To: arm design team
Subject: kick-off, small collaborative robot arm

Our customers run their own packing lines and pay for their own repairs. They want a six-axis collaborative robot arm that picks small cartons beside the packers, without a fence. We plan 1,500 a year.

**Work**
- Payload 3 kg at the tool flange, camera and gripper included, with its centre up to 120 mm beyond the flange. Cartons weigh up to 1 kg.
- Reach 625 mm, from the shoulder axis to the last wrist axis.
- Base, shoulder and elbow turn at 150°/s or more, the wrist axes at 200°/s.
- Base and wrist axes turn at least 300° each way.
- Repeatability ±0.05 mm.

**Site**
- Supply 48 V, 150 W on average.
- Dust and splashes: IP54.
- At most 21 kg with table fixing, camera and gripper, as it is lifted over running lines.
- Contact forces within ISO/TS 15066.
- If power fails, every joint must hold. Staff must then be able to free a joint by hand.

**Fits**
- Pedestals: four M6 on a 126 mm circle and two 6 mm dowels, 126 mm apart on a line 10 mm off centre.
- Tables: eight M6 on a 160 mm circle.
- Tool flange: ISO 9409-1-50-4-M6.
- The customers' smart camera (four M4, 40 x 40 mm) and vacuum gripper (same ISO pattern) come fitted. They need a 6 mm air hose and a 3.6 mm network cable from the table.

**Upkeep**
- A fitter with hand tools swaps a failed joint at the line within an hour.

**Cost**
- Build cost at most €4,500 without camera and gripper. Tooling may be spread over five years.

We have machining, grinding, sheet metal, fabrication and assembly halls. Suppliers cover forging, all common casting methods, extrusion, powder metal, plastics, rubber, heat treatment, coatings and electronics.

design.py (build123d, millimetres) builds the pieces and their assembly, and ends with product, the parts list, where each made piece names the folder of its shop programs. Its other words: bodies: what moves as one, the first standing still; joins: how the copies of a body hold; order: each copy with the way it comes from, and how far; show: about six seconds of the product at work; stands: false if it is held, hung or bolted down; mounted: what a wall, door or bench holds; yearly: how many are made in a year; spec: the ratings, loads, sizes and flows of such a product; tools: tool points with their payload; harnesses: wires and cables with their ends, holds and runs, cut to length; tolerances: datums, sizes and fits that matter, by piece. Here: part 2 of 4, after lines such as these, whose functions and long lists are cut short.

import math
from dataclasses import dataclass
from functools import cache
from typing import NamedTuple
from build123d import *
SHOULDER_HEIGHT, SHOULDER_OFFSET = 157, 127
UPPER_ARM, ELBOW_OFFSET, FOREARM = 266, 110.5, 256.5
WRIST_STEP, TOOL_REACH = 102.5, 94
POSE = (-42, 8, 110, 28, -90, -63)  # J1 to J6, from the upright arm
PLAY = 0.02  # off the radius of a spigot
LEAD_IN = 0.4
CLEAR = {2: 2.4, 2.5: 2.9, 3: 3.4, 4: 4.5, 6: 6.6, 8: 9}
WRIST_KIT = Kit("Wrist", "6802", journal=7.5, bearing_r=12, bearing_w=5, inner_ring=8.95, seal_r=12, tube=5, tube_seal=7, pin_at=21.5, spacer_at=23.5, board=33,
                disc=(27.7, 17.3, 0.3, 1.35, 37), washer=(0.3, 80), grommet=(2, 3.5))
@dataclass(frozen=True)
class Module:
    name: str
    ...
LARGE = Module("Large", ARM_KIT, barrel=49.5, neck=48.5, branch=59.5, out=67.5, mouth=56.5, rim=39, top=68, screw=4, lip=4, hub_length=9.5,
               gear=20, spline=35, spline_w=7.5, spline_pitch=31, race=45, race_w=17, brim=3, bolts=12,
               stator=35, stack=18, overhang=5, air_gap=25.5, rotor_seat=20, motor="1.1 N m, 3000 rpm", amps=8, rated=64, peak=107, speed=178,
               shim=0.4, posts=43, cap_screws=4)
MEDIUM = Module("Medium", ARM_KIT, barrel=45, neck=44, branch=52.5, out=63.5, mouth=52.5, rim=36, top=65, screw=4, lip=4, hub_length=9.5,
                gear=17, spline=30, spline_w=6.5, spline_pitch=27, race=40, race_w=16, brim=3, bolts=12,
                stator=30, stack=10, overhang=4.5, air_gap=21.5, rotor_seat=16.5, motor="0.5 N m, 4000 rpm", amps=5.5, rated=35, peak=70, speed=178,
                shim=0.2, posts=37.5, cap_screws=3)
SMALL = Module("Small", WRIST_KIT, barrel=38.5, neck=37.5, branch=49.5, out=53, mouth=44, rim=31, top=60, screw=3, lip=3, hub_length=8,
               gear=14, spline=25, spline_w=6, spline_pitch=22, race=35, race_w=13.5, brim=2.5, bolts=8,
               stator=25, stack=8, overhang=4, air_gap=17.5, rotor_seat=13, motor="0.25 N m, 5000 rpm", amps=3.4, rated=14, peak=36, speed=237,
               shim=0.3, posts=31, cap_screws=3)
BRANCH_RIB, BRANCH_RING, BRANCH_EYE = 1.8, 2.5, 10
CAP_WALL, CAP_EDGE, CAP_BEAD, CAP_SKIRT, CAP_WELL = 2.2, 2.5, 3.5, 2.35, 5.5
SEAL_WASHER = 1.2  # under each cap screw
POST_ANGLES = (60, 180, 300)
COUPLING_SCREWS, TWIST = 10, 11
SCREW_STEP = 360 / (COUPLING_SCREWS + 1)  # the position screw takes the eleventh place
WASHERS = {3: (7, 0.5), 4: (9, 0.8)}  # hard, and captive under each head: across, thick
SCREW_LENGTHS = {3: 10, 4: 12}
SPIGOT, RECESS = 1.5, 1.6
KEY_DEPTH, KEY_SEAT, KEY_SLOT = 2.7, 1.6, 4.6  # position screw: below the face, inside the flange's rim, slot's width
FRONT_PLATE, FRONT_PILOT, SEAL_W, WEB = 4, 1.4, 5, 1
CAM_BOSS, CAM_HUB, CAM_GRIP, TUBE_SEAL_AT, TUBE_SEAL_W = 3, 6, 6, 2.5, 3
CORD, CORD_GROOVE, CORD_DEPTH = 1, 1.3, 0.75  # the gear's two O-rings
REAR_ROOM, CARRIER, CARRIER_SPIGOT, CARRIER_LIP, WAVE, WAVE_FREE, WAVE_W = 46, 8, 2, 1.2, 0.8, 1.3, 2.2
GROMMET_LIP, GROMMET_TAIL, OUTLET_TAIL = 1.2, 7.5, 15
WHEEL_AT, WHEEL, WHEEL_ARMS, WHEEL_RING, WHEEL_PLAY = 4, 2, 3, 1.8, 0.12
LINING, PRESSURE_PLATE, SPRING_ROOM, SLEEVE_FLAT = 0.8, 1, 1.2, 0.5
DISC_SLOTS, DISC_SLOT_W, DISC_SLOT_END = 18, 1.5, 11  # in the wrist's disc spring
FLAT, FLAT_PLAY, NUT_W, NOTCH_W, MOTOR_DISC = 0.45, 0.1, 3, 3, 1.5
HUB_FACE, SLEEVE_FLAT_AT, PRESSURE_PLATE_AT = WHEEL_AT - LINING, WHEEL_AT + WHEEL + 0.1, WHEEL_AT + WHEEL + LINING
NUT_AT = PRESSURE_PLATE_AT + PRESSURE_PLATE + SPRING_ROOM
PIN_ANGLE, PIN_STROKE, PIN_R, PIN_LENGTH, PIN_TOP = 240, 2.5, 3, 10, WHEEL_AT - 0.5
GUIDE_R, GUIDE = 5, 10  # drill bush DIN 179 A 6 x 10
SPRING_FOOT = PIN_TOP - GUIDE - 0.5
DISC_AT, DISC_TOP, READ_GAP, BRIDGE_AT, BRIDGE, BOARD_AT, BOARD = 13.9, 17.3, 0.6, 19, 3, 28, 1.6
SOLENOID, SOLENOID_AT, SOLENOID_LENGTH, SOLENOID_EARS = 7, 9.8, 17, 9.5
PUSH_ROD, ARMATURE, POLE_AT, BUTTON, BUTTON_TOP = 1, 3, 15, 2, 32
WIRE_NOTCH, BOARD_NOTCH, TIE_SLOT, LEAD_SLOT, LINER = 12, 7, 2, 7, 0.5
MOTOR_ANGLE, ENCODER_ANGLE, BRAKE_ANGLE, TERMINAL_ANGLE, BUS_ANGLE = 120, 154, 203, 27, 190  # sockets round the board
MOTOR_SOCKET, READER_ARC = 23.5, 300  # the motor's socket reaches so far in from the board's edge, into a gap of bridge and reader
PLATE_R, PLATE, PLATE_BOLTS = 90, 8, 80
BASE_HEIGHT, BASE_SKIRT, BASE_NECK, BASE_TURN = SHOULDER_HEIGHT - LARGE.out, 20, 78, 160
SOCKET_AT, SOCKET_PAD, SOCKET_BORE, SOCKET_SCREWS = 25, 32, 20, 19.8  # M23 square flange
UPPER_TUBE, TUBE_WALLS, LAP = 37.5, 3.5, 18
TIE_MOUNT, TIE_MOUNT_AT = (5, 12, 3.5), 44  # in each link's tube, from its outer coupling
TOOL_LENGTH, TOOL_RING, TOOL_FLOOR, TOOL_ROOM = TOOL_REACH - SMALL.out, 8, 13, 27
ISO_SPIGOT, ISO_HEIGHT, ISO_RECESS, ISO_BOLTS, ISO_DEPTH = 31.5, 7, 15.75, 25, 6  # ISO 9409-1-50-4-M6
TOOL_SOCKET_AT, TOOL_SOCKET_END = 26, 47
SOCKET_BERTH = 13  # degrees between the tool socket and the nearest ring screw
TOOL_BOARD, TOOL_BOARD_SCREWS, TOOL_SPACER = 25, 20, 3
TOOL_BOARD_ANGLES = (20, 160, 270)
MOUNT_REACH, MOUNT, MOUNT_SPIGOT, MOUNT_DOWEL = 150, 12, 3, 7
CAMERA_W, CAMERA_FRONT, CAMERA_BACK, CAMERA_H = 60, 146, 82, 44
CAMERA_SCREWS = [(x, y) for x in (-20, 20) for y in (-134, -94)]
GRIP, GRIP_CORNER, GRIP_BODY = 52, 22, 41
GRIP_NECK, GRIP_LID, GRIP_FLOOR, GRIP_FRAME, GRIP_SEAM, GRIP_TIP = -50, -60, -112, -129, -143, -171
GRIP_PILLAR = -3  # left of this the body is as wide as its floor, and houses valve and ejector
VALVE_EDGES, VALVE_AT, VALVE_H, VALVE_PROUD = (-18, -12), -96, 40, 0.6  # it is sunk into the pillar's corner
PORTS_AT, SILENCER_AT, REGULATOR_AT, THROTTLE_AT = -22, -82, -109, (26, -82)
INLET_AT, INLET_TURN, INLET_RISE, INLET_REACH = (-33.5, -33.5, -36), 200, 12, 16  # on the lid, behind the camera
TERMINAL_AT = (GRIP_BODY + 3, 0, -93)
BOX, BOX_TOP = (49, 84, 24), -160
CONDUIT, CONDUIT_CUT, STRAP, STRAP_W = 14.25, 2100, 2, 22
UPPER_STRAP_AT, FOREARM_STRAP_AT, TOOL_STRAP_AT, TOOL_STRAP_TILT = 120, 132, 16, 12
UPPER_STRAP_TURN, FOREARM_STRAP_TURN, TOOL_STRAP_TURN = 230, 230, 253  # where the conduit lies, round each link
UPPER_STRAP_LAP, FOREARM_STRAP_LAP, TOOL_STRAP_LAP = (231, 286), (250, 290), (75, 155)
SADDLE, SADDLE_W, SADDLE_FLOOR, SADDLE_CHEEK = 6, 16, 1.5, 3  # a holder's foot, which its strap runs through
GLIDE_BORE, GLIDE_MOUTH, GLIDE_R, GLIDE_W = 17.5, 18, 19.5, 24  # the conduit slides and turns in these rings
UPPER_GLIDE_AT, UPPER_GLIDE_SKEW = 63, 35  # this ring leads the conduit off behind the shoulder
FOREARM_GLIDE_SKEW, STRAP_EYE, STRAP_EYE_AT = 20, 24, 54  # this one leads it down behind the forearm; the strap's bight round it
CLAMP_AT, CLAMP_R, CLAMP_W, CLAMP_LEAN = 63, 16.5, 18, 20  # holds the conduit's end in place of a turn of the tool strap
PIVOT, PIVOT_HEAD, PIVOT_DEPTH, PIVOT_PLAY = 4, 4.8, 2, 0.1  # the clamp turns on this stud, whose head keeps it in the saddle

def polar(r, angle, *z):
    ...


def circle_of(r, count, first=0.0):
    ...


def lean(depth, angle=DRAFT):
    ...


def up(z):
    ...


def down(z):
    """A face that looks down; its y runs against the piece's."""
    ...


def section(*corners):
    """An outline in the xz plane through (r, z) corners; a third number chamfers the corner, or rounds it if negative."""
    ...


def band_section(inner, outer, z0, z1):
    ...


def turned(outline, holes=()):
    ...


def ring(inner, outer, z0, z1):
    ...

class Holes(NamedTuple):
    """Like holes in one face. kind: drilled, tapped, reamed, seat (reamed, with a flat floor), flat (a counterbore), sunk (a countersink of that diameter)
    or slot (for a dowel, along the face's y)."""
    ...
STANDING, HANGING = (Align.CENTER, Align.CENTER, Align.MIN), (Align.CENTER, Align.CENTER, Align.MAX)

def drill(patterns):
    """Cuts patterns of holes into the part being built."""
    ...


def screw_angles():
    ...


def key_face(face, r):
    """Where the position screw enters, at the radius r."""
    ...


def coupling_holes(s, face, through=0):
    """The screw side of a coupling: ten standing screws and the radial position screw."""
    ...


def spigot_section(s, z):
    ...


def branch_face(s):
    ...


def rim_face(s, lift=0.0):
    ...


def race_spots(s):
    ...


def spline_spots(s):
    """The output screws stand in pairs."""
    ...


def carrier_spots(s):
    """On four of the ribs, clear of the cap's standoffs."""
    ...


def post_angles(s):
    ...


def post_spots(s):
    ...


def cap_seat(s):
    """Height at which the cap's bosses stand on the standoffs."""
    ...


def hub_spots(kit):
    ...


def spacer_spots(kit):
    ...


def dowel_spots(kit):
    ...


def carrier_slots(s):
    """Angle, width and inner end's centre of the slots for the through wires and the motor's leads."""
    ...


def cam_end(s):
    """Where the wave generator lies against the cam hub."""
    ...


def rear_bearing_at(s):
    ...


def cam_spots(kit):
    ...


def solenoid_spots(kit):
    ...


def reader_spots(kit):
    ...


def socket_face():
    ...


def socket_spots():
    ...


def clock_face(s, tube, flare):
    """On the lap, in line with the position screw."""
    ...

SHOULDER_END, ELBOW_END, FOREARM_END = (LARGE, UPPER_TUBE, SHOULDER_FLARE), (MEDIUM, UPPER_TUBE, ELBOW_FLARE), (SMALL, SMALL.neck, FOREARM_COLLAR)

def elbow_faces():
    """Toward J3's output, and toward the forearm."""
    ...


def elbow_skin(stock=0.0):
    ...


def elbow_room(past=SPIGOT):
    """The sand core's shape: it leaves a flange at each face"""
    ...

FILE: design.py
def elbow_holes():
    return [*coupling_holes(MEDIUM, elbow_faces()[0]), *coupling_holes(SMALL, elbow_faces()[1])]


def make_elbow():
    skin, room = elbow_skin(), elbow_room()
    with BuildPart() as elbow:
        add(skin)
        for s, face in zip((MEDIUM, SMALL), elbow_faces()):
            revolve(face.location * spigot_section(s, 0), Axis(face.origin, face.z_dir))
        add(room, mode=Mode.SUBTRACT)
        drill(elbow_holes())
    return elbow.part


# ================================================================ tool end; its origin is the flange's face, +y toward the socket
def tool_socket_face():
    return Plane((0, SMALL.neck - 1, TOOL_SOCKET_AT), x_dir=(-1, 0, 0), z_dir=(0, 1, 0))


def ring_spots():
    """Between the coupling screws; the one above the socket stands aside from its thread"""
    angles = [(k + 0.5) * SCREW_STEP for k in range(COUPLING_SCREWS + 1)]
    return [polar(SMALL.keyholes, a if abs(a - 90) > SOCKET_BERTH else 90 - SOCKET_BERTH) for a in angles]


def iso_spots():
    return circle_of(ISO_BOLTS, 4, 45)


def tool_board_spots():
    return [polar(TOOL_BOARD_SCREWS, a) for a in TOOL_BOARD_ANGLES]


def tool_body_section():
    top = TOOL_LENGTH - TOOL_RING
    return section((0, ISO_DEPTH), (ISO_RECESS, ISO_DEPTH), (ISO_RECESS, 0, 0.5), (ISO_SPIGOT, 0, 0.5), (ISO_SPIGOT, ISO_HEIGHT), (SMALL.neck, ISO_HEIGHT, 1),
                   (SMALL.neck, top, 0.3), (TOOL_ROOM, top, LEAD_IN), (TOOL_ROOM, TOOL_FLOOR), (0, TOOL_FLOOR))


def tool_body_holes():
    return [Holes("tool screws", down(0), iso_spots(), 6, ISO_DEPTH + 2.5, "tapped"), Holes("tool dowel", down(0), [(0, -ISO_BOLTS)], 6, ISO_DEPTH, "reamed"),
            Holes("ring screws", up(TOOL_LENGTH - TOOL_RING), ring_spots(), 2.5, 5, "tapped"), Holes("board screws", up(TOOL_FLOOR), tool_board_spots(), 2.5, 6.5, "tapped"),
            Holes("socket seat", tool_socket_face().offset(1), [(0, 0)], 12, 1, "flat"), Holes("socket", tool_socket_face(), [(0, 0)], 8, 10.5, "tapped", True)]


def make_tool_body():
    return turned(tool_body_section(), tool_body_holes())


def tool_ring_section():
    s, z, top = SMALL, TOOL_LENGTH - TOOL_RING, TOOL_LENGTH
    bore = s.pilot - BRANCH_RING
    return section((bore, z - 1.5), (TOOL_ROOM - PLAY, z - 1.5, 0.3), (TOOL_ROOM - PLAY, z), (s.neck, z, 0.3), (s.neck, top), (s.pilot - PLAY, top),
                   (s.pilot - PLAY, top + SPIGOT, 0.3), (bore, top + SPIGOT))


def tool_ring_holes():
    face = up(TOOL_LENGTH)
    return [Holes("ring screws", face, ring_spots(), CLEAR[2.5], TOOL_RING, through=True), Holes("their heads", face, ring_spots(), 6, 1.6, "sunk"),
            *coupling_holes(SMALL, face, TOOL_RING)]


def make_tool_ring():
    return turned(tool_ring_section(), tool_ring_holes())


TOOL_SOCKETS = {"J1": (-12, -7), "J2": (15, -6), "J3": (0, 6)}  # power, bus, tool port


def tool_board_sketch():
    with BuildSketch() as board:
        Circle(TOOL_BOARD)
    return board.sketch


def make_tool_board():
    with BuildPart() as board:
        extrude(tool_board_sketch(), BOARD)
        drill([Holes("screws", up(BOARD), tool_board_spots(), 2.7, BOARD, through=True)])
    return board.part


def camera_plate_sketch():
    with BuildSketch() as plate:
        Rectangle(2 * SMALL.neck, MOUNT_REACH, align=(Align.CENTER, Align.MAX))
        fillet(plate.vertices().group_by(Axis.Y)[0], 2)
        Circle(SMALL.neck)
    return plate.sketch


def camera_plate_holes():
    return [Holes("tool screws", up(0), iso_spots(), CLEAR[6], MOUNT, through=True), Holes("tool dowel", up(0), [(0, ISO_BOLTS)], 6, MOUNT_DOWEL + 1, "slot"),
            Holes("camera screws", up(0), CAMERA_SCREWS, CLEAR[4], MOUNT, through=True), Holes("their heads", up(0), CAMERA_SCREWS, 8, 5, "flat")]


def make_camera_plate():
    """Its spigot and its recess are the 31.5 h7 and H7 of ISO 9409-1-50-4-M6"""
    r, floor = ISO_RECESS - 0.01, MOUNT_SPIGOT + 0.5 - MOUNT
    with BuildPart() as plate:
        extrude(camera_plate_sketch(), MOUNT, dir=(0, 0, -1))
        revolve(section((0, 0), (r, 0), (r, MOUNT_SPIGOT, LEAD_IN), (0, MOUNT_SPIGOT)), Axis.Z)
        revolve(section((0, -MOUNT), (ISO_RECESS + LEAD_IN, -MOUNT), (ISO_RECESS, LEAD_IN - MOUNT), (ISO_RECESS, floor), (0, floor)), Axis.Z, mode=Mode.SUBTRACT)
        drill(camera_plate_holes())
    return plate.part


# ================================================================ standard parts
SOCKET_HEADS = {2: (3.8, 1.5), 2.5: (4.5, 2), 3: (5.5, 2.5), 4: (7, 3), 6: (10, 5)}  # head, key
HEXAGON_HEADS = {3: (5.5, 2), 4: (7, 2.8)}  # across flats, height


def hexagon(across, z0, z1, mode=Mode.ADD):
    with BuildSketch(up(z0)) as flats:
        RegularPolygon(across / 2, 6, major_radius=False)
    extrude(flats.sketch, z1 - z0, dir=(0, 0, 1), mode=mode)


def make_socket_screw(d, length):
    head, key = SOCKET_HEADS[d]
    with BuildPart() as screw:
        revolve(section((0, -length), (d / 2, -length), (d / 2, 0), (head / 2, 0), (head / 2, d, d / 10), (0, d)), Axis.Z)
        hexagon(key, d / 2, d, Mode.SUBTRACT)
    return screw.part


def make_coupling_screw(d):
    """Its captive washer lies on z = 0."""
    (across, height), (washer, thick) = HEXAGON_HEADS[d], WASHERS[d]
    tip = thick - SCREW_LENGTHS[d]
    with BuildPart() as screw:
        revolve(section((0, tip), (d / 2, tip), (d / 2, 0), (washer / 2, 0), (washer / 2, thick), (0, thick)), Axis.Z)
        hexagon(across, thick, thick + height)
    return screw.part


def make_countersunk_screw(length):
    with BuildPart() as screw:
        revolve(section((0, -length), (1.25, -length), (1.25, -1.55), (2.8, 0), (0, 0)), Axis.Z)
        hexagon(1.5, -1.2, 0, Mode.SUBTRACT)
    return screw.part


def make_set_screw():
    with BuildPart() as screw:
        revolve(section((0, -4), (1, -4, 0.25), (1, 0), (0, 0)), Axis.Z)
        hexagon(0.9, -1.5, 0, Mode.SUBTRACT)
    return screw.part


def make_dowel(d, length):
    return turned(section((0, 0), (d / 2, 0, d / 10), (d / 2, length, d / 10), (0, length)))


STANDOFFS = {"Bridge standoff": (2.5, BRIDGE_AT, 4.5, 7), "Board spacer": (2.5, BOARD_AT - BRIDGE_AT - BRIDGE, 8, 4),
             "Cap standoff": (3, cap_seat(SMALL) - SMALL.z_carrier, 6, 7)}  # thread, length, stud, tapped depth
STANDOFF_FLATS = {2.5: 4.5, 3: 5}


def make_standoff(d, length, stud, tapped):
    with BuildPart() as standoff:
        hexagon(STANDOFF_FLATS[d], 0, length)
        Cylinder(d / 2, stud, align=HANGING)
        with Locations((0, 0, length)):
            Cylinder(d / 2, tapped, align=HANGING, mode=Mode.SUBTRACT)
    return standoff.part


def make_wave_washer(kit):
    """Four waves; drawn as fitted."""
    t, outer = kit.washer[0], kit.bearing_r - 0.3
    waved = lambda r: Edge.make_spline([polar(r, a, (WAVE - t) / 2 * (1 + math.cos(math.radians(4 * a)))) for a in range(0, 360, 15)], periodic=True)
    with BuildPart() as washer:
        extrude(Face.make_surface_from_curves(waved(outer - WAVE_W), waved(outer)), amount=t, dir=(0, 0, 1))
    return washer.part


def make_disc_spring(kit):
    """Hangs from z = 0; drawn with its rim 0.1 to 0.3 in what it presses on. The wrist's is slotted, so that its light force follows the linings' wear"""
    outer, inner, t, height = kit.disc[0] / 2, kit.disc[1] / 2, kit.disc[2], min(kit.disc[3], SPRING_ROOM - 0.1)
    with BuildPart() as spring:
        revolve(section((inner, -t), (outer, -height), (outer, t - height), (inner, 0)), Axis.Z)
        if kit is WRIST_KIT:
            with BuildSketch():
                with PolarLocations(inner, DISC_SLOTS):
                    SlotOverall(2 * (DISC_SLOT_END - inner), DISC_SLOT_W)
            extrude(amount=-height, mode=Mode.SUBTRACT)
    return spring.part


def make_tie_mount():
    """A saddle that is bonded down; the tie passes under its bridge."""
    with BuildPart() as mount:
        Box(*TIE_MOUNT, align=STANDING)
        with Locations((0, 0, 0.8)):
            Box(TIE_MOUNT[0], TIE_MOUNT[1] - 4, 1.5, align=STANDING, mode=Mode.SUBTRACT)
    return mount.part


def make_position_screw():
    with BuildPart() as screw:
        revolve(section((0, -5), (1.25, -5), (1.25, 0), (3.5, 0), (3.5, 1.5, 0.2), (0, 1.5)), Axis.Z)
        hexagon(2, 0.4, 1.5, Mode.SUBTRACT)
    return screw.part


def make_liner():
    """Keeps the wires off the metal of the carrier's notch"""
    with BuildPart() as liner:
        revolve(band_section(WIRE_NOTCH / 2 - LINER, WIRE_NOTCH / 2, -CARRIER, 1), Axis.Z, 180)
    return liner.part


def ball_track(kit, r):
    return [(r, kit.bearing_w / 2 - 0.8), (r - 0.6, kit.bearing_w / 2), (r, kit.bearing_w / 2 + 0.8)]


def make_bearing_inner(kit):
    return turned(section((kit.journal, 0, 0.3), (kit.inner_ring, 0), *ball_track(kit, kit.inner_ring), (kit.inner_ring, kit.bearing_w), (kit.journal, kit.bearing_w, 0.3)))


def make_bearing_outer(kit):
    r, w = kit.inner_ring + 0.05, kit.bearing_w
    return turned(section((r, 0.3), (kit.bearing_r - 1.5, 0.3), (kit.bearing_r - 1.5, 0), (kit.bearing_r, 0, 0.3), (kit.bearing_r, w, 0.3), (kit.bearing_r - 1.5, w),
                          (kit.bearing_r - 1.5, w - 0.3), (r, w - 0.3), *ball_track(kit, r)[::-1]))


def make_shaft_seal(kit):
    j, r = kit.journal, kit.seal_r
    return turned(section((j, 1), (j + 1.2, 0.5), (j + 1.6, 3.8), (r - 1.2, 3.8), (r - 1.2, 0), (r, 0), (r, SEAL_W, 0.4), (j + 0.6, SEAL_W), (j, 2)))


def make_tube_seal(kit):
    """In the wave generator, with its lip on the wire tube: it keeps the gear's grease out of the hollow shaft."""
    t, r, w = kit.tube, kit.tube_seal, TUBE_SEAL_W
    return turned(section((t, 0.5), (t + 0.5, 0.3), (t + 0.9, w - 0.8), (r - 0.7, w - 0.8), (r - 0.7, 0), (r, 0), (r, w, 0.2), (t + 0.4, w), (t, 1.1)))


def make_o_ring(bore):
    with BuildPart() as cord:
        Torus(bore + CORD / 2, CORD / 2)
    return cord.part


def make_pin_guide():
    return turned(section((PIN_R, -GUIDE), (GUIDE_R, -GUIDE, LEAD_IN), (GUIDE_R, 0), (PIN_R, 0, 0.3)))


def make_tube_bush(kit):
    r = kit.land
    return turned(section((r + 0.03, 0), (r + 1, 0), (r + 1, BRIDGE), (r + 4, BRIDGE), (r + 4, BRIDGE + 1), (r + 0.03, BRIDGE + 1)))


def make_grommet(kit, tail):
    """Its cone stands on z = 0; a cable tie closes its tail on the wires."""
    bore, eye = kit.grommet
    back = -BOARD - GROMMET_LIP
    return turned(section((bore + 0.6, back), (eye, back), (eye + GROMMET_LIP, -BOARD - 0.4), (eye + GROMMET_LIP, -BOARD), (eye, -BOARD), (eye, 0), (eye + 2, 0), (eye + 2, 0.6),
                          (bore + 1, 1.8), (bore + 1, tail), (bore, tail), (bore, 0)))


# ================================================================ bought drive units, in the module's coordinates
def o_ring_bores(s):
    """In the circular spline's face, and in the flexspline's brim."""
    return math.ceil(2 * s.teeth + 1.4) / 2, s.race - 6.5


def cord_groove(bore, z, depth):
    """Corners of an O-ring's groove in a face, from the inside out."""
    a, b = bore + (CORD - CORD_GROOVE) / 2, bore + (CORD + CORD_GROOVE) / 2
    return [(a, z), (a, z + depth), (b, z + depth), (b, z)]


def make_circular_spline(s):
    r, z0, z1 = s.teeth + 0.05, s.z_spline, s.z_spline + s.spline_w
    return turned(section((r, z0), *cord_groove(o_ring_bores(s)[0], z0, CORD_DEPTH), (s.spline, z0), (s.spline, z1), (r, z1)),
                  [Holes("screws", down(z0), spline_spots(s), CLEAR[3], s.spline_w, through=True)])


def make_flexspline(s):
    r, z0, z1, diaphragm = s.teeth - 0.05, s.z_spline + 0.5, s.z_brim + s.brim, s.z_brim + 0.6
    return turned(section((r - 0.7, z0), (r, z0), (r, s.z_brim), (s.race - PLAY, s.z_brim), (s.race - PLAY, z1),
                          *cord_groove(o_ring_bores(s)[1], z1, -CORD_DEPTH)[::-1], (s.brim_bore, z1), (s.brim_bore, diaphragm), (r - 0.7, diaphragm)),
                  [Holes("screws", up(z1), race_spots(s), CLEAR[3], s.brim, through=True)])


def make_wave_generator(s):
    """It goes into the gear last, from the toothed end: the shaft's nose centres it, and four screws hold it to the cam hub."""
    k, z0, z1, r = s.kit, s.z_spline + 0.5, s.z_spline + s.spline_w, s.teeth - 0.85
    boss, floor = k.cam_screws + 2.5, s.z_spline + TUBE_SEAL_AT + TUBE_SEAL_W
    return turned(section((k.tube_seal, z0, 0.3), (r - 3.5, z0), (r - 3.5, z0 + 1), (r - 1, z0 + 1), (r - 1, z0), (r, z0), (r, z1), (boss, z1), (boss, cam_end(s)),
                          (k.nose, cam_end(s), 0.3), (k.nose, floor), (k.tube_seal, floor)),
                  [Holes("screws", down(z0), cam_spots(k), CLEAR[2], cam_end(s) - z0, through=True), Holes("their heads", down(z0), cam_spots(k), 4.2, cam_end(s) - CAM_GRIP - z0, "flat")])


def inner_race_holes(s):
    return [Holes("output screws", down(s.z_race - 1), spline_spots(s), 3, 8, "tapped")]


def raceway(s, r):
    z = s.z_race + s.race_w - 4
    return [(r, z - 2), (r + 2, z), (r, z + 2)]


def make_inner_race(s):
    """Its rim centres the circular spline."""
    r, face = s.race_split - 0.04, s.z_race - 1
    return turned(section((s.teeth + 1, face), (s.spline + 0.005, face), (s.spline + 0.005, face - 2), (r, face - 2), *raceway(s, r), (r, s.z_brim - 0.5), (s.teeth + 1, s.z_brim - 0.5)),
                  inner_race_holes(s))


def make_outer_race(s):
    r = s.race_split + 0.04
    return turned(section((r, s.z_race), (s.race - PLAY, s.z_race), (s.race - PLAY, s.z_brim), (r, s.z_brim), *raceway(s, r)[::-1]),
                  [Holes("screws", up(s.z_brim), race_spots(s), CLEAR[3], s.race_w, through=True)])


def make_stator_stack(s):
    with BuildPart() as stack:
        revolve(band_section(s.air_gap, s.stator, s.z_stack, s.z_stack + s.stack), Axis.Z)
        with Locations((0, 0, s.z_stack + s.stack / 2)), PolarLocations(s.air_gap, 18):
            Box(2.4, 1.2, s.stack, mode=Mode.SUBTRACT)
    return stack.part


def make_windings(s):
    inner, outer, end = s.air_gap + 1.3, s.stator - 1.8, s.z_stack + s.stack
    with BuildPart() as windings:
        revolve(section((inner, s.z_stack - s.overhang, 1), (outer, s.z_stack - s.overhang, 1), (outer, s.z_stack), (inner, s.z_stack)), Axis.Z)
        revolve(section((inner, end), (outer, end), (outer, end + s.overhang, 1), (inner, end + s.overhang, 1)), Axis.Z)
    return windings.part


def make_rotor(s):
    r = s.air_gap - 0.6
    with BuildPart() as rotor:
        revolve(section((s.rotor_seat, s.z_stack - 2, 0.3), (r, s.z_stack - 2), (r, s.z_stack + s.stack + 2), (s.rotor_seat, s.z_stack + s.stack + 2)), Axis.Z)
        with Locations((0, 0, s.z_stack + s.stack / 2)), PolarLocations(r, 20):
            Box(3, 0.5, s.stack + 4, mode=Mode.SUBTRACT)  # between the magnets
    return rotor.part


def make_motor_disc(kit):
    return ring(kit.nut - 0.7 + PLAY, kit.motor_disc, 0, MOTOR_DISC)


def output_disc_holes(kit):
    faces = [Plane(polar(kit.output_disc, a, (DISC_AT + DISC_TOP) / 2), x_dir=(0, 0, 1), z_dir=polar(1, a, 0)) for a in (135, 225)]
    return [Holes("set screw", face, [(0, 0)], 2, 5, "tapped", True) for face in faces]


def make_output_disc(kit):
    return turned(band_section(kit.land, kit.output_disc, DISC_AT, DISC_TOP), output_disc_holes(kit))


def reader_holes(kit):
    return [Holes("screws", up(BRIDGE_AT), reader_spots(kit), 2, 2.5, "tapped", True)]


def make_reader(kit):
    """A stepped arc: it reads the motor's disc outside, and the output's inside."""
    low, high, step = NUT_AT + NUT_W + MOTOR_DISC + READ_GAP, DISC_TOP + READ_GAP, kit.output_disc + 0.5
    with BuildPart() as reader:
        outline = section((kit.tube + 1, high), (step, high), (step, low), (kit.reader, low), (kit.reader, BRIDGE_AT), (kit.tube + 1, BRIDGE_AT))
        revolve(Rot(0, 0, MOTOR_ANGLE + 180 - READER_ARC / 2) * outline, Axis.Z, READER_ARC)
        with Locations(*[(x, y, BRIDGE_AT) for x, y in reader_spots(kit)]):
            Cylinder(3, 2.5, align=HANGING)
        drill(reader_holes(kit))
    return reader.part


def solenoid_holes():
    return [Holes("screws", up(BRIDGE_AT), [(0, -SOLENOID_EARS), (0, SOLENOID_EARS)], 2, 2.5, "tapped", True)]


def make_solenoid():
    top = SOLENOID_AT + SOLENOID_LENGTH
    with BuildPart() as solenoid:
        with BuildSketch(up(BRIDGE_AT)):
            SlotCenterToCenter(2 * SOLENOID_EARS, 5, rotation=90)
            Circle(SOLENOID - 1, mode=Mode.SUBTRACT)
        extrude(amount=-2.5)
        revolve(section((PUSH_ROD + 0.05, SOLENOID_AT), (SOLENOID, SOLENOID_AT), (SOLENOID, top, 0.4), (BUTTON + 0.05, top), (BUTTON + 0.05, top - 1),
                        (ARMATURE + 0.05, top - 1), (ARMATURE + 0.05, POLE_AT), (PUSH_ROD + 0.05, POLE_AT)), Axis.Z)
        drill(solenoid_holes())
    return solenoid.part


def make_plunger():
    """Its rod only bears on the brake pin. Its tail stands through the board: with the cap off, a finger on it frees the joint."""
    back = SOLENOID_AT + SOLENOID_LENGTH - 1 - PIN_STROKE
    return turned(section((0, PIN_TOP), (PUSH_ROD, PIN_TOP), (PUSH_ROD, POLE_AT), (ARMATURE, POLE_AT), (ARMATURE, back), (BUTTON, back), (BUTTON, BUTTON_TOP, -0.8), (0, BUTTON_TOP)))


# ================================================================ sockets and plugs
def make_base_socket():
    with BuildPart() as socket:
        with BuildSketch():
            RectangleRounded(26, 26, 3)
        extrude(amount=3)
        revolve(section((0, -14), (SOCKET_BORE / 2 - 0.2, -14, 1), (SOCKET_BORE / 2 - 0.2, 0), (11.5, 0), (11.5, 18), (9, 18), (9, 8), (0, 8)), Axis.Z)
        drill([Holes("screws", up(3), socket_spots(), 2.7, 3, through=True)])
    return socket.part


def make_base_plug():
    with BuildPart() as plug:
        revolve(section((0, 8), (8.9, 8), (8.9, 18), (11.5, 18), (11.5, 7), (13.5, 7, 0.8), (13.5, 28, 0.8), (11.5, 28), (11.5, 46), (9, 46), (9, 64, 3), (0, 64)), Axis.Z)
        hexagon(22, 46, 54)
    return plug.part


def make_tool_socket():
    end = TOOL_SOCKET_END - SMALL.neck + 1
    with BuildPart() as socket:
        revolve(section((0, -8), (4, -8), (4, end), (3, end), (3, 4), (0, 4)), Axis.Z)
        hexagon(10, 0, 2.5)
    return socket.part


def make_tool_plug():
    """Angled: its cable leaves along -y"""
    end = TOOL_SOCKET_END - SMALL.neck + 1
    with BuildPart() as plug:
        revolve(section((0, 4), (2.9, 4), (2.9, end), (4, end), (4, 4), (5.2, 4), (5.2, 13), (4.6, 13), (4.6, 23, 2), (0, 23)), Axis.Z)
        with Locations(Location((0, 0, 17.5), (90, 0, 0))):
            Cone(3.8, 3, 15, align=STANDING)
    return plug.part

# ================================================================ added equipment, in the tool flange's coordinates
def camera_holes():
    return [Holes("screws", up(-MOUNT), CAMERA_SCREWS, 4, 6, "tapped")]


def camera_wedge(*outline):
    with BuildPart() as wedge:
        with BuildSketch(Plane.YZ):
            Polygon(*[(-y, -MOUNT - z) for y, z in outline], align=None)
        extrude(amount=CAMERA_W / 2, both=True)
        with BuildSketch(up(0)):
            with Locations((0, -(CAMERA_FRONT + CAMERA_BACK) / 2)):
                RectangleRounded(CAMERA_W, CAMERA_FRONT - CAMERA_BACK, 3)
        extrude(amount=-100, mode=Mode.INTERSECT)
    return wedge.part


def make_camera_back():
    wedge = camera_wedge((CAMERA_FRONT, 0), (CAMERA_FRONT, 6), (CAMERA_FRONT - 4, 6), (CAMERA_BACK, 28), (CAMERA_BACK, 0))
    with BuildPart() as back:
        add(wedge)
        for side in (-1, 1):  # cooling slots
            with BuildSketch(Plane.YZ.offset(side * CAMERA_W / 2)):
                with Locations(*[(-CAMERA_BACK - 8 - 7 * n, -MOUNT - 4 - 4.5 * row) for row in range(4) for n in range(6 - row * 3 // 2)]):
                    SlotOverall(4.5, 2)
            extrude(amount=1, both=True, mode=Mode.SUBTRACT)
        drill(camera_holes())
    return back.part


def make_camera_front():
    wedge = camera_wedge((CAMERA_FRONT, 6), (CAMERA_FRONT, CAMERA_H), (CAMERA_FRONT - 30, CAMERA_H), (CAMERA_FRONT - 33, CAMERA_H - 6), (CAMERA_BACK, CAMERA_H - 8),
                         (CAMERA_BACK, 28), (CAMERA_FRONT - 4, 6))
    with BuildPart() as front:
        add(wedge)
        with Locations((0, 16 - CAMERA_FRONT, -MOUNT - CAMERA_H)):  # lens window
            Cylinder(11, 3, mode=Mode.SUBTRACT)
        with BuildSketch(Plane((0, -CAMERA_FRONT, -MOUNT - 19), z_dir=(0, -1, 0))):  # focus screw
            Circle(4)
            Circle(3, mode=Mode.SUBTRACT)
            RegularPolygon(1.3, 6)
        extrude(amount=-1.5, mode=Mode.SUBTRACT)
    return front.part


def slab(half, corner, z0, z1):
    with BuildSketch(up(z0)) as outline:
        RectangleRounded(2 * half, 2 * half, corner)
    extrude(outline.sketch, z1 - z0, dir=(0, 0, 1))


def make_gripper_neck():
    """The robot's side of the gripper's screw coupling."""
    spigot, top = ISO_RECESS - 0.01, MOUNT_SPIGOT - MOUNT
    return turned(section((0, top), (0, -MOUNT - 6), (30.2, -MOUNT - 6), (30.2, GRIP_NECK + 12), (33, GRIP_NECK + 12), (33, GRIP_NECK), (41, GRIP_NECK), (32, -28, -20), (32, -MOUNT),
                          (spigot, -MOUNT), (spigot, top, LEAD_IN)),
                  [Holes("screws", up(-MOUNT), iso_spots(), CLEAR[6], 6, through=True)])


def valve_room():
    """The corner that the valve fills."""
    x, y = VALVE_EDGES
    with BuildPart() as room:
        with BuildSketch(Plane.XZ.offset(-y)):
            with Locations((x - GRIP / 2, VALVE_AT)):
                RectangleRounded(GRIP, VALVE_H, 2)
        extrude(amount=GRIP)
    return room.part


def make_gripper_body():
    room = valve_room()
    with BuildPart() as body:
        slab(GRIP - 3, GRIP_CORNER + 4, GRIP_LID, GRIP_LID + 5)
        slab(GRIP - 7, GRIP_CORNER + 2, GRIP_LID + 5, GRIP_NECK)
        slab(GRIP_BODY, GRIP_CORNER - 4, GRIP_FLOOR, GRIP_LID)
        slab(GRIP + 1, GRIP_CORNER + 2, GRIP_FRAME + 5, GRIP_FLOOR)
        slab(GRIP - 8, GRIP_CORNER, GRIP_FRAME, GRIP_FRAME + 5)
        slab(GRIP, GRIP_CORNER, GRIP_SEAM + 1, GRIP_FRAME)
        rims = [f.outer_wire().edges() for f in body.faces().filter_by(Axis.Z) if f.normal_at().Z > 0]
        fillet([e for rim in rims for e in rim], 2)
        with BuildPart():
            slab(GRIP + 1, GRIP_CORNER + 2, GRIP_FLOOR - 3, GRIP_LID)
            split(bisect_by=Plane.YZ.offset(GRIP_PILLAR), keep=Keep.BOTTOM)
        add(room, mode=Mode.SUBTRACT)
        with Locations((0, 0, GRIP_FRAME)), GridLocations(2 * (GRIP - GRIP_CORNER), 2 * GRIP - 10, 2, 2):  # heads of the frame's screws
            Cone(2.6, 1.8, 1.6, align=STANDING)
        with Locations((0, 0, GRIP_NECK)):  # M66 x 1.5 into the neck
            Cylinder(33, 10, align=STANDING)
        with BuildSketch(Plane((19, 6 - GRIP_BODY, -98), x_dir=(1, 0, 0), z_dir=(0, -1, 0))):  # filter cover
            RectangleRounded(34, 18, 3)
        extrude(amount=9)
    return body.part


def make_cushion_frame():
    with BuildPart() as frame:
        slab(GRIP + 0.2, GRIP_CORNER, GRIP_SEAM, GRIP_SEAM + 1)
    return frame.part


def make_cushion():
    """Soft, and drawn as it closes round the box."""
    with BuildPart() as cushion:
        for z, less in ((GRIP_SEAM, 0), (GRIP_SEAM - 12, 1.5), (GRIP_TIP + 5, 6), (GRIP_TIP, 12)):
            with BuildSketch(up(z)):
                RectangleRounded(2 * (GRIP - less), 2 * (GRIP - less), GRIP_CORNER - less / 2)
        loft()
        with BuildSketch(Plane.XZ):
            Polygon((-BOX[0] / 2 - 9, GRIP_TIP - 1), (BOX[0] / 2 + 9, GRIP_TIP - 1), (BOX[0] / 2, BOX_TOP), (-BOX[0] / 2, BOX_TOP), align=None)
        extrude(amount=GRIP, both=True, mode=Mode.SUBTRACT)
    return cushion.part


def make_valve():
    """Its pale cover follows the body's round corner."""
    room = valve_room()
    with BuildPart() as valve:
        slab(GRIP + 1 + VALVE_PROUD, GRIP_CORNER + 2 + VALVE_PROUD, GRIP_FRAME, GRIP_LID)
        add(room, mode=Mode.INTERSECT)
    return valve.part


def valve_port(height):
    return Plane((-GRIP - 1 - VALVE_PROUD, PORTS_AT, height), x_dir=(0, 1, 0), z_dir=(-1, 0, 0)).location


def make_silencer():
    """The exhaust: a hexagon, a crimped collar and a sintered cone."""
    with BuildPart() as silencer:
        revolve(section((0, 0), (4.5, 0), (4.5, 13), (3.5, 13), (3.5, 14.5), (4.8, 14.5, 0.4), (4.8, 17, 0.4), (4, 17), (3.4, 22), (1.6, 28, -0.8), (0, 28)), Axis.Z)
        hexagon(10, 6, 13)
    return silencer.part


def make_regulator():
    """Sets the ejector's air: a hexagon body, a lock nut and a knurled knob."""
    with BuildPart() as regulator:
        revolve(section((0, 0), (5.5, 0), (5.5, 11), (4.2, 11), (4.2, 12), (5.2, 12, 0.4), (5.2, 15, 0.8), (2, 15), (2, 21), (4, 21, 0.4), (4, 26, 0.4), (0, 26)), Axis.Z)
        hexagon(12, 5, 10)
        hexagon(8, 16, 19)
        with Locations((0, 0, 21)), PolarLocations(4, 16):
            Box(0.6, 0.6, 5, align=STANDING, mode=Mode.SUBTRACT)
    return regulator.part


INLET_MOUTH = Rot(0, 90 - INLET_RISE, 0)


def make_air_inlet():
    """A swivelling push-in elbow for 6 mm hose"""
    foot, end = GRIP_NECK - INLET_AT[2], INLET_REACH
    outlet = turned(section((0, -5), (5, -5, -2.5), (5, end - 3, 0.5), (3.8, end - 3), (3.8, end - 1.2), (5, end - 1.2), (5, end), (0, end)))
    with BuildPart() as inlet:
        revolve(section((0, foot), (4, foot), (4, 0), (0, 0)), Axis.Z)
        hexagon(10, foot, foot + 6)
        add(INLET_MOUTH * outlet)
    return inlet.part


def make_gripper_terminal():
    with BuildPart() as terminal:
        with Locations(TERMINAL_AT):
            Box(6, 10, 22)
            with Locations(*[Location((0, -5, z), (90, 0, 0)) for z in (-7.5, -2.5, 2.5, 7.5)]):
                Cylinder(1.5, 3, mode=Mode.SUBTRACT)
    return terminal.part


def make_throttle():
    with BuildPart() as throttle:
        revolve(section((0, 0), (5, 0), (5, 1), (3.2, 1), (3.2, 9, 0.5), (2.2, 9), (2.2, 12), (2.8, 12), (2.8, 17, 0.4), (0, 17)), Axis.Z)
        hexagon(8, 1, 4)
        hexagon(2.5, 14, 17, Mode.SUBTRACT)
    return throttle.part


def make_box():
    with BuildPart() as box:
        with Locations((0, 0, BOX_TOP)):
            Box(*BOX, align=HANGING)
        fillet(box.edges().filter_by(Axis.Y), 1.5)
    return box.part


def make_strap(r, lap, tilt=0.0, buckle=False, over_ring=False):
    """Round a tube of radius r, and on its +x side over a glide ring or through a saddle; its end lies over it between the two angles of lap."""
    eye, far = (STRAP_EYE, STRAP_EYE_AT) if over_ring else (r, SADDLE_FLOOR)
    with BuildPart() as strap:
        for grow, mode in ((STRAP, Mode.ADD), (0, Mode.SUBTRACT)):
            a = math.degrees(math.acos((r - eye) / far))
            (x0, y0), (x1, y1) = polar(r + grow, a), polar(eye + grow, a)
            with BuildSketch():
                with BuildLine():
                    ThreePointArc((x0, y0), (-r - grow, 0), (x0, -y0))
                    Line((x0, -y0), (far + x1, -y1))
                    ThreePointArc((far + x1, -y1), (far + eye + grow, 0), (far + x1, y1))
                    Line((far + x1, y1), (x0, y0))
                make_face()
            extrude(amount=40, both=True, mode=mode)
        revolve(Rot(0, 0, lap[0]) * band_section(r + 1, r + 2 * STRAP, -40, 40), Axis.Z, lap[1] - lap[0])
        middle = Plane((0, 0, 0), z_dir=(-lean(1, tilt), 0, 1))
        split(bisect_by=middle.offset(STRAP_W / 2 - bool(tilt)), keep=Keep.BOTTOM)
        split(bisect_by=middle.offset(bool(tilt) - STRAP_W / 2), keep=Keep.TOP)
        if buckle:
            with BuildSketch(Plane(polar(r + 1, lap[0], 0), x_dir=(0, 0, 1), z_dir=polar(1, lap[0], 0))):
                RectangleRounded(STRAP_W + 5, 12, 2.5)
                Rectangle(STRAP_W - 1, 6, mode=Mode.SUBTRACT)
            extrude(amount=2 * STRAP)
    return strap.part


# The rings' middles in their straps' coordinates; z runs along the conduit.
UPPER_GLIDE = Pos(UPPER_GLIDE_AT, 0, 0) * Rot(UPPER_GLIDE_SKEW, 0, 0)
FOREARM_GLIDE = Pos(SMALL.neck + GLIDE_R + 0.05, 0, 0) * Rot(FOREARM_GLIDE_SKEW, 0, 0)
PIVOT_AT = round(lean(SMALL.neck + SADDLE_FLOOR + STRAP / 2, TOOL_STRAP_TILT), 1)
PIVOT_FACE, CLAMP = Plane((SMALL.neck + SADDLE, 0, PIVOT_AT), x_dir=(0, 1, 0), z_dir=(1, 0, 0)), Pos(CLAMP_AT, 0, PIVOT_AT) * Rot(0, CLAMP_LEAN, 0)


def glide_ring():
    half = GLIDE_W / 2
    with BuildPart() as glide:
        with BuildSketch(Plane.XZ):
            with BuildLine():  # the bore flares to both mouths
                Polyline((GLIDE_MOUTH, -half), (GLIDE_R, -half), (GLIDE_R, half), (GLIDE_MOUTH, half))
                ThreePointArc((GLIDE_MOUTH, half), (GLIDE_BORE, 0), (GLIDE_MOUTH, -half))
            make_face()
        revolve(axis=Axis.Z)
    return glide.part


def saddle(r, strap, height=0.0):
    with BuildPart() as foot:
        with BuildSketch(Plane.YZ.offset(r + SADDLE)):
            with Locations((0, height)):
                RectangleRounded(SADDLE_W, STRAP_W + 2 * SADDLE_CHEEK, 2)
        extrude(amount=-2 * SADDLE)
        Cylinder(r, 100, rotation=(0, 0, 180), mode=Mode.SUBTRACT)
        add(strap, mode=Mode.SUBTRACT)
    return foot.part


def make_upper_glide():
    """A glide ring on a short post"""
    foot, eye = saddle(UPPER_TUBE, make_strap(UPPER_TUBE, UPPER_STRAP_LAP)), glide_ring()
    with BuildPart() as glide:
        add(foot)
        with BuildSketch(Plane.YZ.offset(UPPER_TUBE + SADDLE)):
            Circle(6)
        extrude(amount=8)
        with Locations(UPPER_GLIDE):
            Cylinder(GLIDE_R - 1, 2 * GLIDE_W, mode=Mode.SUBTRACT)
            add(eye)
    return glide.part


def make_forearm_glide():
    """The strap passes over this ring, and draws its foot onto the tube"""
    eye = glide_ring()
    with BuildPart() as glide:
        revolve(Rot(0, 0, -20) * band_section(SMALL.neck, SMALL.neck + 3, 4 - GLIDE_W / 2, GLIDE_W / 2 - 4), Axis.Z, 40)
        with Locations(FOREARM_GLIDE):
            Cylinder(GLIDE_R - 1, 2 * GLIDE_W, mode=Mode.SUBTRACT)
            add(eye)
    return glide.part


def make_swivel_saddle():
    foot = saddle(SMALL.neck, make_strap(SMALL.neck, TOOL_STRAP_LAP, TOOL_STRAP_TILT), PIVOT_AT)
    socket = turned(section((0, -PIVOT_DEPTH), (PIVOT_HEAD, -PIVOT_DEPTH), (PIVOT_HEAD, -1), (PIVOT, -1), (PIVOT, 0), (0, 0)))
    with BuildPart() as seat:
        add(foot)
        add(PIVOT_FACE.location * socket, mode=Mode.SUBTRACT)
    return seat.part


def make_swivel_clamp():
    """Grips the conduit's last ribs. It lies over to either side, so that the conduit winds round the tool end and passes under wrist 2."""
    half = CLAMP_W / 2
    eye = turned(section((CONDUIT, -half, -1), (CLAMP_R, -half, -1), (CLAMP_R, half, -1), (CONDUIT, half, -1)))
    p = PIVOT_PLAY
    stud = turned(section((0, p - PIVOT_DEPTH), (PIVOT_HEAD - p, p - PIVOT_DEPTH), (PIVOT_HEAD - p, -1 - p), (PIVOT - p, -1 - p), (PIVOT - p, p), (PIVOT + 2, p), (PIVOT + 2, 6), (0, 6)))
    with BuildPart() as clamp:
        add(PIVOT_FACE.location * stud)
        with Locations(CLAMP):
            Cylinder(CONDUIT + 1.1, 2 * CLAMP_W, mode=Mode.SUBTRACT)
            add(eye)
    return clamp.part


# ================================================================ the pose
def module_frames():
    q1, q2, q3, q4, q5, q6 = POSE
    j1 = Pos(0, 0, PLATE + SHOULDER_HEIGHT) * Rot(0, 0, q1)
    j2 = j1 * Pos(SHOULDER_OFFSET, 0, 0) * Rot(0, 90, 0) * Rot(0, 0, 180 + q2)
    j3 = j2 * Pos(UPPER_ARM, 0, 0) * Rot(0, 0, 180)
    elbow = j3 * Pos(0, 0, -ELBOW_OFFSET) * Rot(0, 0, 180 + q3)
    j4 = elbow * Pos(FOREARM, 0, 0) * Rot(0, 180, 0)
    j5 = j4 * Pos(0, 0, -WRIST_STEP) * Rot(0, 0, 180 + q4) * Rot(0, -90, 0)
    j6 = j5 * Pos(0, 0, -WRIST_STEP) * Rot(0, 0, q5) * Rot(0, -90, 0)
    return j1, j2, j3, elbow, j4, j5, j6, j6 * Pos(0, 0, -TOOL_REACH) * Rot(0, 0, q6)


AT_J1, AT_J2, AT_J3, AT_ELBOW, AT_J4, AT_J5, AT_J6, AT_TOOL = module_frames()
AT_PLATE = Rot(0, 0, BASE_TURN)
AT_BASE = AT_PLATE * Pos(0, 0, PLATE)


class Joint(NamedTuple):
    name: str
    size: Module
    at: Location
    coupling: Location  # at its output
    body: str  # of its housing
    output: str
    inward: bool  # its output faces the base


JOINTS = [
    Joint("base", LARGE, AT_J1, AT_BASE * Pos(0, 0, BASE_HEIGHT), "shoulder", "foot", True),
    Joint("shoulder", LARGE, AT_J2, AT_J1 * branch_face(LARGE).location, "upper arm", "shoulder", True),
    Joint("elbow", MEDIUM, AT_J3, AT_ELBOW * elbow_faces()[0].location, "upper arm", "forearm", False),
    Joint("wrist 1", SMALL, AT_J4, AT_J5 * branch_face(SMALL).location, "forearm", "inner wrist", False),
    Joint("wrist 2", SMALL, AT_J5, AT_J6 * branch_face(SMALL).location, "inner wrist", "outer wrist", False),
    Joint("wrist 3", SMALL, AT_J6, AT_TOOL * Pos(0, 0, TOOL_LENGTH), "outer wrist", "tool", False),
]

# ================================================================ copies, in their order of assembly
# The cap screws have a dry nylon patch and are tightened to 0.2 N m: liquid threadlocker would crack the PC-ABS
# All other screws, the standoffs and the ring nuts go in with medium threadlocker. The coupling screws first stand dry, one turn short of their place;
# once the coupling is twisted home they are tightened through the lane, M3 to 1.3 N m and M4 to 3, and take a wicking threadlocker
# Before a wave generator goes in, a gauge on the shaft's nose clocks the gear: 0.02 off centre at most
PLACES, JOINS, ORDER = {}, [], []
BODIES = {"foot": []}
OVER = Rot(180, 0, 0)


def point(frame, *p):
    return [round(v, 3) for v in (frame * Pos(*p)).position]


def way(frame, *v):
    return [round(c, 6) for c in ((frame * Pos(*v)).position - frame.position).normalized()]


def fit(piece, body, *places):
    """Enters copies of a piece, and gives their names."""
    known = PLACES.setdefault(piece, [])
    names = [f"{piece}-{len(known) + k + 1}" for k in range(len(places))]
    known.extend(places)
    BODIES.setdefault(body, []).extend(names)
    return names


def on(frame, face, spots):
    return [frame * face.location * Pos(*spot) for spot in spots]


def put(steps, names, frame=None, side=1, travel=40):
    """A step: the copies come in along the frame's z axis, from that side."""
    steps.append({"put": names, "from": way(frame, 0, 0, side), "travel": travel} if frame else {"put": names})
    return names[0]


def snap_in(steps, names):
    """A step for rubber that is stretched or squeezed into its place."""
    steps.append({"put": names, "in_place": "opened"})
    return names[0]


def group(steps, name):
    steps.append({"group": name, "steps": []})
    return steps[-1]["steps"]


def stand_screws(steps, s, coupling, body):
    places = [coupling * Rot(0, 0, a) * Pos(s.keyholes, 0, s.lip) * Rot(0, 0, 30) for a in screw_angles()]
    put(steps, fit(f"Coupling screw M{s.screw}", body, *places), coupling)


def couple(name, s, coupling, body, side):
    """A group goes on over the screw heads and is twisted home; side is 1 if it brings the keyholes, -1 if the screws."""
    put(ORDER, ["@" + name], coupling, side)
    ORDER[-1]["turn"] = {"at": point(coupling, 0, 0, 0), "axis": way(coupling, 0, 0, 1), "angle": -side * TWIST}
    key = coupling * key_face(Plane.XY, s.flange - KEY_SEAT).location
    put(ORDER, fit("Position screw", body, key), key, travel=12)


def build_carrier(j, module, brake):
    """The rear carrier takes its pressed parts on the bench, and then closes the motor."""
    s, rear = j.size, j.at * Pos(0, 0, j.size.z_carrier)
    steps = group(module, j.name + " carrier")
    carrier = put(steps, fit(f"{s.name} rear carrier", j.body, j.at))
    pressed = fit("Brake pin guide", j.body, brake * Pos(0, 0, PIN_TOP)) + fit("Bridge dowel", j.body, *on(rear, up(-5), dowel_spots(s.kit)))
    put(steps, pressed, j.at)
    JOINS.extend([copy, carrier, "press"] for copy in pressed)
    JOINS.append([put(steps, fit("Notch liner", j.body, rear * Pos(carrier_slots(s)[0][2], 0) * Rot(0, 0, 90)), j.at), carrier, "glue"])
    put(module, ["@" + j.name + " carrier"], j.at, travel=50)
    put(module, fit("Screw M3x10", j.body, *on(rear, up(-3.2), carrier_spots(s))), j.at, travel=50)
    return carrier


def build_module(j):
    """Builds one joint module aside, and gives the copies that joints and wires refer to."""
    s, k, m, body, out, rotor, pin = j.size, j.size.kit, j.at, j.body, j.output, j.name + " rotor", j.name + " brake pin"
    o, rear = j.coupling * Pos(0, 0, s.out), j.at * Pos(0, 0, s.z_carrier)
    brake = rear * Rot(0, 0, PIN_ANGLE) * Pos(k.pin_at, 0)
    sized = lambda piece, owner, *places: fit(f"{s.name} {piece}", owner, *places)
    shared = lambda piece, owner, *places: fit(f"{k.name} {piece}", owner, *places)
    bearing = lambda z: shared("bearing inner ring", rotor, m * Pos(0, 0, z)) + shared("bearing outer ring", body, m * Pos(0, 0, z))
    round_posts = lambda r, z=0, angles=POST_ANGLES: [rear * Rot(0, 0, a) * Pos(r, 0, z) * Rot(0, 0, 30) for a in angles]
    c, cord = {}, CORD_DEPTH - CORD / 2

    steps = group(ORDER, rotor)
    shaft = put(steps, sized("motor shaft", rotor, m))
    c["rotor"] = put(steps, sized("rotor", rotor, m), m, travel=70)
    front, back = bearing(s.z_shoulder - k.bearing_w), bearing(rear_bearing_at(s))
    put(steps, back, m)
    put(steps, front, m, -1)
    plate = put(steps, sized("front flange", body, m), m, -1)
    seal = put(steps, shared("shaft seal", body, m * Pos(0, 0, s.z_shoulder - k.bearing_w - WEB - SEAL_W)), m, -1)
    cam_hub = put(steps, shared("cam hub", rotor, m * Pos(0, 0, cam_end(s))), m, -1)
    JOINS.extend([[c["rotor"], shaft, "glue"], [front[0], shaft, "press"], [back[0], shaft, "press"], [seal, plate, "press"], [cam_hub, shaft, "press"]])

    steps = group(ORDER, j.name + " cam")
    c["cam"] = put(steps, sized("wave generator", rotor, m))
    JOINS.append([put(steps, shared("tube seal", rotor, m * Pos(0, 0, s.z_spline + TUBE_SEAL_AT)), m, -1), c["cam"], "press"])

    steps = group(ORDER, j.name + " wire tube")
    hub = put(steps, shared("tube hub", out, o * Pos(0, 0, RECESS - s.out)))
    c["outlet"] = snap_in(steps, shared("outlet grommet", out, o * Pos(0, 0, RECESS - s.out) * OVER))
    JOINS.append([put(steps, sized("wire tube", out, o), o), hub, "glue"])

    steps = group(ORDER, j.name + " bridge")
    bridge = put(steps, shared("bridge", body, rear * Pos(0, 0, BRIDGE_AT)))
    JOINS.append([put(steps, shared("tube bush", body, rear * Pos(0, 0, BRIDGE_AT)), m), bridge, "press"])
    c["reader"] = put(steps, shared("encoder reader", body, rear), m, -1)
    c["solenoid"], c["plunger"] = fit("Brake solenoid", body, brake) + fit("Solenoid plunger", pin, brake)
    put(steps, [c["solenoid"], c["plunger"]], m, -1)
    put(steps, fit("Screw M2x5", body, *on(rear, up(BRIDGE_AT + BRIDGE), solenoid_spots(k) + reader_spots(k))), m)

    for piece, z, face, side in (("brake hub", 0, HUB_FACE, 1), ("pressure plate", PRESSURE_PLATE_AT, PRESSURE_PLATE_AT - LINING, -1)):
        steps = group(ORDER, f"{j.name} {piece}")
        backing = put(steps, shared(piece, rotor, rear * Pos(0, 0, z)))
        JOINS.append([put(steps, shared("friction ring", rotor, rear * Pos(0, 0, face)), m, side), backing, "glue"])

    steps = group(ORDER, j.name)
    c["housing"] = put(steps, sized("housing", body, m))
    c["stator"], c["windings"] = sized("stator stack", body, m) + sized("windings", body, m)
    put(steps, [c["stator"], c["windings"]], m, -1, 80)
    JOINS.append([c["stator"], c["housing"], "glue"])
    put(steps, ["@" + rotor], m, -1, 110)
    put(steps, sized("brim O-ring", body, m * Pos(0, 0, s.z_brim + s.brim - cord)), m, -1)
    c["flexspline"], c["spline"] = sized("flexspline", body, m) + sized("circular spline", out, o)
    put(steps, [c["flexspline"], c["spline"], *sized("roller bearing outer ring", body, m), *sized("roller bearing inner ring", out, o)], m, -1)
    put(steps, fit("Screw M3x25" if s is SMALL else "Screw M3x30", body, *on(m, down(s.z_race), race_spots(s))), m, -1, 50)
    put(steps, shared("bearing wave washer", body, rear * Pos(0, 0, -CARRIER_LIP - WAVE)), m, travel=50)
    c["carrier"] = build_carrier(j, steps, brake)

    put(steps, ["@" + j.name + " cam"], m, -1)
    put(steps, fit("Screw M2x10", rotor, *on(m, down(cam_end(s) - CAM_GRIP), cam_spots(k))), m, -1)
    put(steps, sized("sliding ring", body, m * Pos(0, 0, s.band - s.out)), m, -1)
    put(steps, sized("spline O-ring", out, o * Pos(0, 0, s.z_spline + cord)), m, -1)
    put(steps, sized("output flange", out, o), m, -1)
    put(steps, fit("Screw M3x16", out, *on(o, down(RECESS + 3.2 - s.out), spline_spots(s))), m, -1)
    put(steps, ["@" + j.name + " wire tube"], m, -1, 130)
    put(steps, fit("Countersunk screw M2.5x6", out, *on(o, down(RECESS - s.out), hub_spots(k))), m, -1)

    put(steps, [f"@{j.name} brake hub"], m)  # the wheel lies between two friction rings, so that it slips in a hard stop
    put(steps, shared("brake wheel", rotor, rear * Pos(0, 0, WHEEL_AT) * Rot(0, 0, PIN_ANGLE + 180 / WHEEL_ARMS)), m)
    put(steps, [f"@{j.name} pressure plate"], m)
    if k is WRIST_KIT:  # its taller spring stands bore down on the shim, so that the hub's sleeve centres both
        put(steps, sized("brake shim", rotor, rear * Pos(0, 0, NUT_AT - SPRING_ROOM)), m)
        put(steps, shared("brake disc spring", rotor, rear * Pos(0, 0, NUT_AT - SPRING_ROOM + s.shim) * OVER), m)
    else:
        put(steps, shared("brake disc spring", rotor, rear * Pos(0, 0, NUT_AT - s.shim)), m)
        put(steps, sized("brake shim", rotor, rear * Pos(0, 0, NUT_AT - s.shim)), m)
    nut = put(steps, shared("ring nut", rotor, rear * Pos(0, 0, NUT_AT)), m)
    JOINS.append([put(steps, shared("motor encoder disc", rotor, rear * Pos(0, 0, NUT_AT + NUT_W)), m), nut, "glue"])  # it comes off with the nut
    put(steps, shared("output encoder disc", out, rear), m)
    for hole in output_disc_holes(k):
        grub = rear * hole.face.offset(k.land - 0.01 + 4 - k.output_disc).location
        put(steps, fit("Set screw", out, grub), grub, travel=8)
    c["spring"] = put(steps, fit("Brake spring", body, brake * Pos(0, 0, SPRING_FOOT)), m)
    c["pin"] = put(steps, fit("Brake pin", pin, brake), m)
    put(steps, fit("Bridge standoff", body, *round_posts(k.spacer_at)), m)
    put(steps, ["@" + j.name + " bridge"], m, travel=50)
    put(steps, fit("Board spacer", body, *round_posts(k.spacer_at, BRIDGE_AT + BRIDGE)), m)
    put(steps, fit("Cap standoff", body, *round_posts(s.posts, 0, post_angles(s))), m)
    c["board"] = put(steps, shared("drive board", body, rear * Pos(0, 0, BOARD_AT)), m)
    c["grommet"] = snap_in(steps, shared("grommet", body, rear * Pos(0, 0, BOARD_AT + BOARD)))
    c["last"] = put(steps, fit("Screw M2.5x5", body, *on(rear, up(BOARD_AT + BOARD), spacer_spots(k))), m)
    stand_screws(steps, s, m * branch_face(s).location, body)
    return c | {"brake": brake}


def tie_mount_at(coupling):
    """On the wall of a link's tube, opposite the position screw."""
    return coupling * Plane((TUBE_WALLS + 0.6 - UPPER_TUBE, 0, TIE_MOUNT_AT), x_dir=(0, 1, 0), z_dir=(1, 0, 0)).location


def build_link(name, tube, ends):
    """A tube with an end bonded into each mouth, clocked by its pin; ends: piece, sizes and coupling."""
    steps, (s, _, flare) = group(ORDER, name), ends[0][1]
    middle = put(steps, fit(tube, name, ends[0][2] * Pos(0, 0, s.band + flare)))
    JOINS.append([put(steps, fit("Tie mount", name, tie_mount_at(ends[1][2])), ends[1][2], -1), middle, "glue"])
    for (piece, sizes, coupling), side in zip(ends, ("inner", "outer")):
        pinned, seat = group(steps, f"{name} {side} end"), coupling * clock_face(*sizes).offset(-5).location
        end = put(pinned, fit(piece, name, coupling))
        JOINS.extend([[put(pinned, fit("Clocking pin", name, seat), seat, travel=15), end, "press"], [end, middle, "glue"]])
        put(steps, [f"@{name} {side} end"], coupling, -1)


def close_module(j):
    s, m = j.size, j.at
    put(ORDER, fit(f"{s.name} gasket", j.body, m * rim_face(s).location), m, travel=50)
    put(ORDER, fit(f"{s.name} cap", j.body, m), m, travel=50)
    put(ORDER, fit("Sealing washer", j.body, *on(m, up(s.top - CAP_WELL), post_spots(s))), m, travel=15)
    put(ORDER, fit("Cap screw", j.body, *on(m, up(s.top - CAP_WELL + SEAL_WASHER), post_spots(s))), m, travel=15)
    # The rubber bands are closed: they wait on the neck from before the coupling is made, and are slid over it now
    snap_in(ORDER, fit(f"{s.name} sealing band", j.output, j.coupling))


MODULES = [build_module(j) for j in JOINTS]
LINK_ENDS = [("Shoulder link end", SHOULDER_END, AT_J2 * branch_face(LARGE).location), ("Elbow link end", ELBOW_END, AT_J3 * branch_face(MEDIUM).location),
             ("Forearm link end", FOREARM_END, AT_ELBOW * elbow_faces()[1].location), ("Forearm link end", FOREARM_END, AT_J4 * branch_face(SMALL).location)]
AT_SOCKET, AT_TOOL_SOCKET = AT_BASE * socket_face().location, AT_TOOL * tool_socket_face().location
AT_UPPER_STRAP = AT_J2 * Plane.YZ.offset(UPPER_STRAP_AT).location * Rot(0, 0, UPPER_STRAP_TURN)
AT_FOREARM_STRAP = AT_ELBOW * Plane.YZ.offset(FOREARM_STRAP_AT).location * Rot(0, 0, FOREARM_STRAP_TURN)
AT_TOOL_STRAP = AT_TOOL * Pos(0, 0, TOOL_STRAP_AT) * Rot(0, 0, TOOL_STRAP_TURN)
